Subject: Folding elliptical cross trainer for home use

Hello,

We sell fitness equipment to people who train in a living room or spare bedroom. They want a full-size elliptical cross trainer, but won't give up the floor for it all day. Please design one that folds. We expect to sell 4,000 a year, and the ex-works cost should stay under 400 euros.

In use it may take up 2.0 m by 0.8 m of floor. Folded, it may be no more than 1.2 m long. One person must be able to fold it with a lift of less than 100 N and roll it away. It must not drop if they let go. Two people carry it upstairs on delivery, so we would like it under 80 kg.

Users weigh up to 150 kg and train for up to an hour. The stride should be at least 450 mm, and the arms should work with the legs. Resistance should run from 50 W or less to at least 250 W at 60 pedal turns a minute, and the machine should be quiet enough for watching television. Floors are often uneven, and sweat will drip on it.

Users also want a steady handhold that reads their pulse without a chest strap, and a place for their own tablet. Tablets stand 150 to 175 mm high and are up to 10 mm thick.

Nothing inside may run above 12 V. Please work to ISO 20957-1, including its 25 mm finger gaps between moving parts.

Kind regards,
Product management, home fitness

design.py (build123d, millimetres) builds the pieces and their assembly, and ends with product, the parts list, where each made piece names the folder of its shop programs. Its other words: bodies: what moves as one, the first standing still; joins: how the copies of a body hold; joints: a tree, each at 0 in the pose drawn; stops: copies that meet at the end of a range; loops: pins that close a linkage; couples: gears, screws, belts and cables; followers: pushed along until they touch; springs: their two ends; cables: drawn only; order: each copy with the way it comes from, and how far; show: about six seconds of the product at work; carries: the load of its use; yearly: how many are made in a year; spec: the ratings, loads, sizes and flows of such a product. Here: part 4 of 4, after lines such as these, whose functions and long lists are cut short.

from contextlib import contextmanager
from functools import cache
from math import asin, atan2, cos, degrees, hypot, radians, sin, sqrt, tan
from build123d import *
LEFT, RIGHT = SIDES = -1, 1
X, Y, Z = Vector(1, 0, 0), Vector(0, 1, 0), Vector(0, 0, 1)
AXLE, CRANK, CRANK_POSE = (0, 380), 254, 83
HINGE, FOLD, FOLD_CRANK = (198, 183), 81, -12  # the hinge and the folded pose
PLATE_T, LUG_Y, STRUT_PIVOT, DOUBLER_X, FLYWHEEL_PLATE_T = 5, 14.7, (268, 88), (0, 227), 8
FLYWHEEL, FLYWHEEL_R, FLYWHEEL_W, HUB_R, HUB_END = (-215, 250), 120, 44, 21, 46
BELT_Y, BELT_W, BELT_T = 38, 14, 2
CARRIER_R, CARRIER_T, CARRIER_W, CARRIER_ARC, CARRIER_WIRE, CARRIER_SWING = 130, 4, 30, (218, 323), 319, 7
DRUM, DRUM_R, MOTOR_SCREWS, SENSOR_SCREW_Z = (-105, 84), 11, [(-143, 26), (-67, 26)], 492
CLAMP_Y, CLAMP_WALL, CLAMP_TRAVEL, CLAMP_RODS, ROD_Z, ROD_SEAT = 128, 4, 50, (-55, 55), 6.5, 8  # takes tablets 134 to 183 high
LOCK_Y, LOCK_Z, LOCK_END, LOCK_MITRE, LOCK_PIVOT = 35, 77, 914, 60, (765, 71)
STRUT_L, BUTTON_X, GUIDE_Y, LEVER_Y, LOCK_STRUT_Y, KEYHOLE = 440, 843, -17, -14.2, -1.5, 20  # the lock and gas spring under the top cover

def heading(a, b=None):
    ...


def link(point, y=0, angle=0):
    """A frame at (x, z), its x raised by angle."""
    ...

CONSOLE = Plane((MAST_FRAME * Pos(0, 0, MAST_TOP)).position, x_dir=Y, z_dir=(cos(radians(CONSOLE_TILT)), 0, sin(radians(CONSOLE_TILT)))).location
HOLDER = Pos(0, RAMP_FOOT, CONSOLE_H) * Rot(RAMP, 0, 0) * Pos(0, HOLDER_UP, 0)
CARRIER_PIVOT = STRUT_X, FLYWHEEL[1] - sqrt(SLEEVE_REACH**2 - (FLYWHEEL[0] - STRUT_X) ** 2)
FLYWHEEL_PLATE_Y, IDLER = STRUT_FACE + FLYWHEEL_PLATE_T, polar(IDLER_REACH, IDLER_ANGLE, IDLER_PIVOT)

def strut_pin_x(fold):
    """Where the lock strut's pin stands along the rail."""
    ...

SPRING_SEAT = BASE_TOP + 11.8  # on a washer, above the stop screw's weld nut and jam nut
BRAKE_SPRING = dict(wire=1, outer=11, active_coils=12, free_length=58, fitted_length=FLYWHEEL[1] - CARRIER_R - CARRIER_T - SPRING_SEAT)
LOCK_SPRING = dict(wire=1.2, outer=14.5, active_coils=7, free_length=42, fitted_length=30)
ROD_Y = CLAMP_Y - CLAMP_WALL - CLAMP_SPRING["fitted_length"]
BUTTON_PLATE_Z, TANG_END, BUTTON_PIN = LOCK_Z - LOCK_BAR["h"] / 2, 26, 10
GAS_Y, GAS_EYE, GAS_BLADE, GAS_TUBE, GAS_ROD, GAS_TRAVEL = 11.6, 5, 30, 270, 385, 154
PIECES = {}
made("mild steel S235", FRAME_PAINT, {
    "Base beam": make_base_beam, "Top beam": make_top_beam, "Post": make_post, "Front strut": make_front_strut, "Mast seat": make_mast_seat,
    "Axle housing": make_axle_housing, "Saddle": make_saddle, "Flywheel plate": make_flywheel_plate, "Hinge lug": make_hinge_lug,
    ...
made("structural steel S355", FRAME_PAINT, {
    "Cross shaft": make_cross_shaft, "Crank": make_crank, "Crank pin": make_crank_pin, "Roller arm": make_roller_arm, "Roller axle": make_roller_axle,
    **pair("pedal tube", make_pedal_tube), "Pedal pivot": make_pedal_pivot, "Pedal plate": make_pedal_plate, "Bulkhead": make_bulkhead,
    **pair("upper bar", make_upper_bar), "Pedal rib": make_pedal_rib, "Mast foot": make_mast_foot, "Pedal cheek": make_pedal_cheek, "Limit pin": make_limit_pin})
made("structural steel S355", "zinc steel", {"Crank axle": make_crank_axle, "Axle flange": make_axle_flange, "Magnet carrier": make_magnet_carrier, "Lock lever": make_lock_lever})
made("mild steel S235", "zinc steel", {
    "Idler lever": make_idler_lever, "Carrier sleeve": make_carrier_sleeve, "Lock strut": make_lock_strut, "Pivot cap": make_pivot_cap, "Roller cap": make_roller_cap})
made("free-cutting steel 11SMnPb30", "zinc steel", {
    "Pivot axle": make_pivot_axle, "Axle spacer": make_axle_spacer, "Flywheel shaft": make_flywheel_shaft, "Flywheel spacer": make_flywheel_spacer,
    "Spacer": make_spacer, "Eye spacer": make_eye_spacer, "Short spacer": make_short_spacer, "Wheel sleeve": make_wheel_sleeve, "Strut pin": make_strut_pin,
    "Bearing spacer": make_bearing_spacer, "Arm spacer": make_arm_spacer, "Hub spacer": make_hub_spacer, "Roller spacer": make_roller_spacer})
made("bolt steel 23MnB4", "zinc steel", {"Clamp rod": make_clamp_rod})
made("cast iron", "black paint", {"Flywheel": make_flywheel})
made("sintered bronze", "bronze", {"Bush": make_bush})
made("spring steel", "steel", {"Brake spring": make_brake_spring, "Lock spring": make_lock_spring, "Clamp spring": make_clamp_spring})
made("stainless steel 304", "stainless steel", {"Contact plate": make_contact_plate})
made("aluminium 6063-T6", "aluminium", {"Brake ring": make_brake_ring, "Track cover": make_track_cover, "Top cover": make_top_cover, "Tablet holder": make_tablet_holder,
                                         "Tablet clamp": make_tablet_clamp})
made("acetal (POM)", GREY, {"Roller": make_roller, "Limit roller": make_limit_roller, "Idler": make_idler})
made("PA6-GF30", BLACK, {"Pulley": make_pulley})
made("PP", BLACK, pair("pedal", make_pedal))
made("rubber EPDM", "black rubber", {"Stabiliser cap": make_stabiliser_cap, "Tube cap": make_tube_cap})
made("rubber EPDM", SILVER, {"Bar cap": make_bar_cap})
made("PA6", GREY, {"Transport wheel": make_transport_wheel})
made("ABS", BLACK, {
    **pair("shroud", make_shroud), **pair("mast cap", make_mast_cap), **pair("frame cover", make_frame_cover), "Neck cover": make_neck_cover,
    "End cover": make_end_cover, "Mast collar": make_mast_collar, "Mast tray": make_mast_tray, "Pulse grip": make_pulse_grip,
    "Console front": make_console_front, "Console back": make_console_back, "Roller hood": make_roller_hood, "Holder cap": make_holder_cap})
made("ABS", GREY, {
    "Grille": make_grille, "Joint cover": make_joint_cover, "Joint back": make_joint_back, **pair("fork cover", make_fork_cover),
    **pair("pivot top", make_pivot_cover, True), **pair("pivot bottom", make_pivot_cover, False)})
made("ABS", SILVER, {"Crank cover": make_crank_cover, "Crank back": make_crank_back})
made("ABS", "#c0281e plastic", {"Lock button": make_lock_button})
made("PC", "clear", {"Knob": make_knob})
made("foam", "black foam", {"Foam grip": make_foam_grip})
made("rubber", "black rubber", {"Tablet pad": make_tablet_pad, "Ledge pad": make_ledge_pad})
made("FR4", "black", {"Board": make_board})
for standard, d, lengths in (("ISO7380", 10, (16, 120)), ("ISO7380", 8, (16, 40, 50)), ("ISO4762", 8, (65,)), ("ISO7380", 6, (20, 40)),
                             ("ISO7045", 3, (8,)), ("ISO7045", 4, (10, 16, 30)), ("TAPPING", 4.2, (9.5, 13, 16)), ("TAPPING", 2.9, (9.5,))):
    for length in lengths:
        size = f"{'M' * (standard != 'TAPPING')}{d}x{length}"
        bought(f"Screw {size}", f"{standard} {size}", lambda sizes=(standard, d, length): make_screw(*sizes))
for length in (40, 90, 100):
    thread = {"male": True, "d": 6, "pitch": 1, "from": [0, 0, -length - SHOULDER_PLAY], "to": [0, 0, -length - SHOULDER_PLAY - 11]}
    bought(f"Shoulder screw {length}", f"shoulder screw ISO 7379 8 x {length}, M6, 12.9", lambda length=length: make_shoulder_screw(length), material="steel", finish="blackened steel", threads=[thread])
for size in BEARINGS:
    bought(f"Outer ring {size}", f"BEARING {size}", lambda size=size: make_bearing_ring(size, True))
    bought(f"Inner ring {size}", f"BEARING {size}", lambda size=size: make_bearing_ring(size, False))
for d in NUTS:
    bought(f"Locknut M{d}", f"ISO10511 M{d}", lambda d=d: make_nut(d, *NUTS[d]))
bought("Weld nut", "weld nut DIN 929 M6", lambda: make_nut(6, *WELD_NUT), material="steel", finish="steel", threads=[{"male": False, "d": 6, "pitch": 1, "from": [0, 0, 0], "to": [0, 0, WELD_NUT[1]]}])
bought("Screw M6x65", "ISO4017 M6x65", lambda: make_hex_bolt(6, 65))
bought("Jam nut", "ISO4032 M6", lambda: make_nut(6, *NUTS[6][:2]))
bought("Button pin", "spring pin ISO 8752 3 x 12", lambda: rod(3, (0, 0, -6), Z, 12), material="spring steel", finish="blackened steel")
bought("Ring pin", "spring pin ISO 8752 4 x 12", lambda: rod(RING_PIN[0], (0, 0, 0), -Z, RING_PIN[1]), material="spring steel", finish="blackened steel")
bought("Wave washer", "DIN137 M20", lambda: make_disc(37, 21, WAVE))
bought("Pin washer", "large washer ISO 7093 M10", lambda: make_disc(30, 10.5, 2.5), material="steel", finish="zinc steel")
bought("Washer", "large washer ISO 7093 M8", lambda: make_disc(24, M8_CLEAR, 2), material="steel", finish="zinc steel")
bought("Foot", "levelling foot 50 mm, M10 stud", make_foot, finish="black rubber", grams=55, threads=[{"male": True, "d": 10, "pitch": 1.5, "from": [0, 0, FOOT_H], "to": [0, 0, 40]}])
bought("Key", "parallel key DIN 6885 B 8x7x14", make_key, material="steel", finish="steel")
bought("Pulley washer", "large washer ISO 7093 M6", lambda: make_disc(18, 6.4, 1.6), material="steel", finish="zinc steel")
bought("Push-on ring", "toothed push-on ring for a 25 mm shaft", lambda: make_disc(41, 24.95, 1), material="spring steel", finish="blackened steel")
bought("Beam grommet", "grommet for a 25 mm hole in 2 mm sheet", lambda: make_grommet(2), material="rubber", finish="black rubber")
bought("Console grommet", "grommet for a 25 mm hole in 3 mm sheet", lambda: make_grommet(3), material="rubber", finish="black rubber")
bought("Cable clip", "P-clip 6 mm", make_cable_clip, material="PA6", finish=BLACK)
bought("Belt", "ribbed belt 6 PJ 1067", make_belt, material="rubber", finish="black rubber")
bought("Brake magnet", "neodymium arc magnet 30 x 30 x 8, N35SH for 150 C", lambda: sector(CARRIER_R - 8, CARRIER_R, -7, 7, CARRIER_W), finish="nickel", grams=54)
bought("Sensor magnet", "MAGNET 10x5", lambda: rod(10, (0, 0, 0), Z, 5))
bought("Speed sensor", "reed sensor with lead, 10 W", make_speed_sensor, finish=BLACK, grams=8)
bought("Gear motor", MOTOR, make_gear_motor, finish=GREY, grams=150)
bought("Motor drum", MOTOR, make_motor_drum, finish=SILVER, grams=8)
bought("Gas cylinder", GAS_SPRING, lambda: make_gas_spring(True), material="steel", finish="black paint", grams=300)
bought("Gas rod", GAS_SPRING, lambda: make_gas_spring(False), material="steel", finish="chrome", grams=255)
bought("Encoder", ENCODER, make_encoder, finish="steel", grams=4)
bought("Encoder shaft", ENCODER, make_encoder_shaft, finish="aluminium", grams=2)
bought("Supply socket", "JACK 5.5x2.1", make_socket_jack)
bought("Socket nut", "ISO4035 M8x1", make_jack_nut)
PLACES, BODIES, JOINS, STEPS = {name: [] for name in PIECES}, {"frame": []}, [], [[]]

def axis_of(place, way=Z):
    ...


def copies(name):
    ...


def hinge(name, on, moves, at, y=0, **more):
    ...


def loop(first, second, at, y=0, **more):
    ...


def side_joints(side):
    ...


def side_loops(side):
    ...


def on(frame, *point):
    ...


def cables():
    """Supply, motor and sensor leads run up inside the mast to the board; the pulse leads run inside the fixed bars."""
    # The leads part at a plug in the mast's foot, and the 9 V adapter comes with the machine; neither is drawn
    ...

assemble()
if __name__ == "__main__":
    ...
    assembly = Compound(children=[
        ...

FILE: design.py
        *copies("Inner ring 6005"),  # Inner ring 6005
        *copies("Locknut M4"),  # Locknut M4
        *copies("Locknut M6"),  # Locknut M6
        *copies("Locknut M8"),  # Locknut M8
        *copies("Locknut M10"),  # Locknut M10
        *copies("Weld nut"),  # Weld nut
        *copies("Jam nut"),  # Jam nut
        *copies("Button pin"),  # Button pin
        *copies("Ring pin"),  # Ring pin
        *copies("Wave washer"),  # Wave washer

        *copies("Pin washer"),  # Pin washer
        *copies("Washer"),  # Washer
        *copies("Foot"),  # Foot
        *copies("Key"),  # Key
        *copies("Pulley washer"),  # Pulley washer
        *copies("Push-on ring"),  # Push-on ring
        *copies("Beam grommet"),  # Beam grommet
        *copies("Console grommet"),  # Console grommet
        *copies("Cable clip"),  # Cable clip
        *copies("Belt"),  # Belt
        *copies("Brake magnet"),  # Brake magnet
        *copies("Sensor magnet"),  # Sensor magnet
        *copies("Speed sensor"),  # Speed sensor
        *copies("Gear motor"),  # Gear motor
        *copies("Motor drum"),  # Motor drum
        *copies("Gas cylinder"),  # Gas cylinder
        *copies("Gas rod"),  # Gas rod
        *copies("Encoder"),  # Encoder
        *copies("Encoder shaft"),  # Encoder shaft
        *copies("Supply socket"),  # Supply socket
        *copies("Socket nut"),  # Socket nut
    ])

product = {
    "name": "Folding elliptical cross trainer",
    "yearly": 4000,
    "pieces": {name: entry for name, (_, entry) in PIECES.items()},
    "bodies": BODIES,
    "joins": JOINS,
    "joints": [
        hinge("crank", "frame", "crank", AXLE),
        # The user sets the cranks about level first, or a pedal meets a fixed bar
        # Folded, the linkage's weight keeps them there, just short of the limit pins
        hinge("fold", "frame", "rail", HINGE, range=[0, FOLD], after={"crank": FOLD_CRANK - CRANK_POSE}, holds_by=["Lock lever-1", "Strut pin-1"]),
        *side_joints(LEFT), *side_joints(RIGHT),
        hinge("flywheel", "frame", "flywheel", FLYWHEEL),
        hinge("idler", "frame", "idler", IDLER, -BELT_Y),
        hinge("resistance", "frame", "drum", DRUM, range=[0, 120], holds_by=["Gear motor-1", "Motor drum-1"]),
        hinge("carrier", "frame", "carrier", CARRIER_PIVOT, range=[-CARRIER_SWING, 0]),
        hinge("strut", "frame", "strut", STRUT_PIVOT, LOCK_STRUT_Y - 5),
        hinge("latch", "rail", "latch", LOCK_PIVOT, LEVER_Y, range=[-4, 3]),
        hinge("cylinder", "rail", "cylinder", LOCK_PIVOT, GAS_Y),
        {"name": "gas", "type": "slide", "on": "cylinder", "moves": "rod", "at": link(LOCK_PIVOT, GAS_Y).position,
         "axis": axis_of(link((0, 0), 0, heading(LOCK_PIVOT, STRUT_PIVOT)), X), "range": [0, GAS_TRAVEL]},
        {"name": "clamp", "type": "slide", "on": "frame", "moves": "clamp", "at": on(CONSOLE * HOLDER, 0, CLAMP_Y, ROD_Z), "axis": axis_of(CONSOLE * HOLDER, Y), "range": [0, CLAMP_TRAVEL]},
        # The knob's detents, and the spring and stops of its push, are inside the encoder
        {"name": "knob", "type": "turn-slide", "on": "frame", "moves": "knob", "at": on(CONSOLE, 0, 0, 35), "axis": axis_of(CONSOLE), "range": [-0.5, 0]}],
    "loops": [*side_loops(LEFT), *side_loops(RIGHT), loop("frame", "rod", STRUT_PIVOT, GAS_Y),
              loop("rail", "strut", (strut_pin_x(0), LOCK_PIVOT[1]), GUIDE_Y - PLATE_T / 2, type="slot", along=[1, 0, 0])],
    "stops": [{"joint": "fold", "at": FOLD, "between": ["Strut pin-1", "Lock guide-1"]},
              {"joint": "carrier", "at": 0, "between": ["Magnet carrier-1", "Screw M6x65-1"]},
              {"joint": "clamp", "at": 0, "between": ["Tablet clamp-1", "Tablet holder-1"]},
              {"joint": "clamp", "at": CLAMP_TRAVEL, "between": ["Clamp rod-1", "Tablet holder-1"]}],
    "couples": [{"follows": "flywheel", "drive": "crank", "between": ["Flywheel-1", "Pulley-1"], "belt": "Belt-1"},
                {"follows": "idler", "drive": "crank", "between": ["Idler-1", "Pulley-1"], "belt": "Belt-1", "crossed": True},
                {"follows": "carrier", "drive": "resistance", "ratio": -CARRIER_SWING / 120, "cable": True}],
    "followers": [{"joint": "latch", "between": ["Lock lever-1", "Strut pin-1"], "toward": 1}],

    "springs": [{"copy": "Brake spring-1", "from": ["frame", [FLYWHEEL[0], 0, SPRING_SEAT]], "to": ["carrier", [FLYWHEEL[0], 0, SPRING_SEAT + BRAKE_SPRING["fitted_length"]]]},
                {"copy": "Lock spring-1", "from": ["rail", [BUTTON_X, LEVER_Y, BUTTON_PLATE_Z]], "to": ["latch", [BUTTON_X, LEVER_Y, BUTTON_PLATE_Z + LOCK_SPRING["fitted_length"]]]},
                *({"copy": f"Clamp spring-{k}", "from": ["clamp", on(CONSOLE * HOLDER, x, ROD_Y, ROD_Z)], "to": ["frame", on(CONSOLE * HOLDER, x, CLAMP_Y - CLAMP_WALL, ROD_Z)]}
                  for k, x in enumerate(CLAMP_RODS, 1))],
    "cables": cables(),
    "order": STEPS[0],
    "show": [{"light": True, "move": {"knob.turn": 180, "resistance": 120, "clamp": 35}, "seconds": 0.7},
             {"move": {"clamp": 0}, "seconds": 0.3},
             {"move": {"crank": 720 + FOLD_CRANK - CRANK_POSE}, "seconds": 3.5, "steady": True},
             {"move": {"crank": 720 + FOLD_CRANK - CRANK_POSE, "fold": FOLD}, "seconds": 2}],
    "carries": [{"on": ["Right pedal-1"], "newtons": 1470}],  # a user of 150 kg on one foot
    "spec": {"size": [1830, 700, 1710], "grams": 93300, "volts": 9, "watts": 9},
}
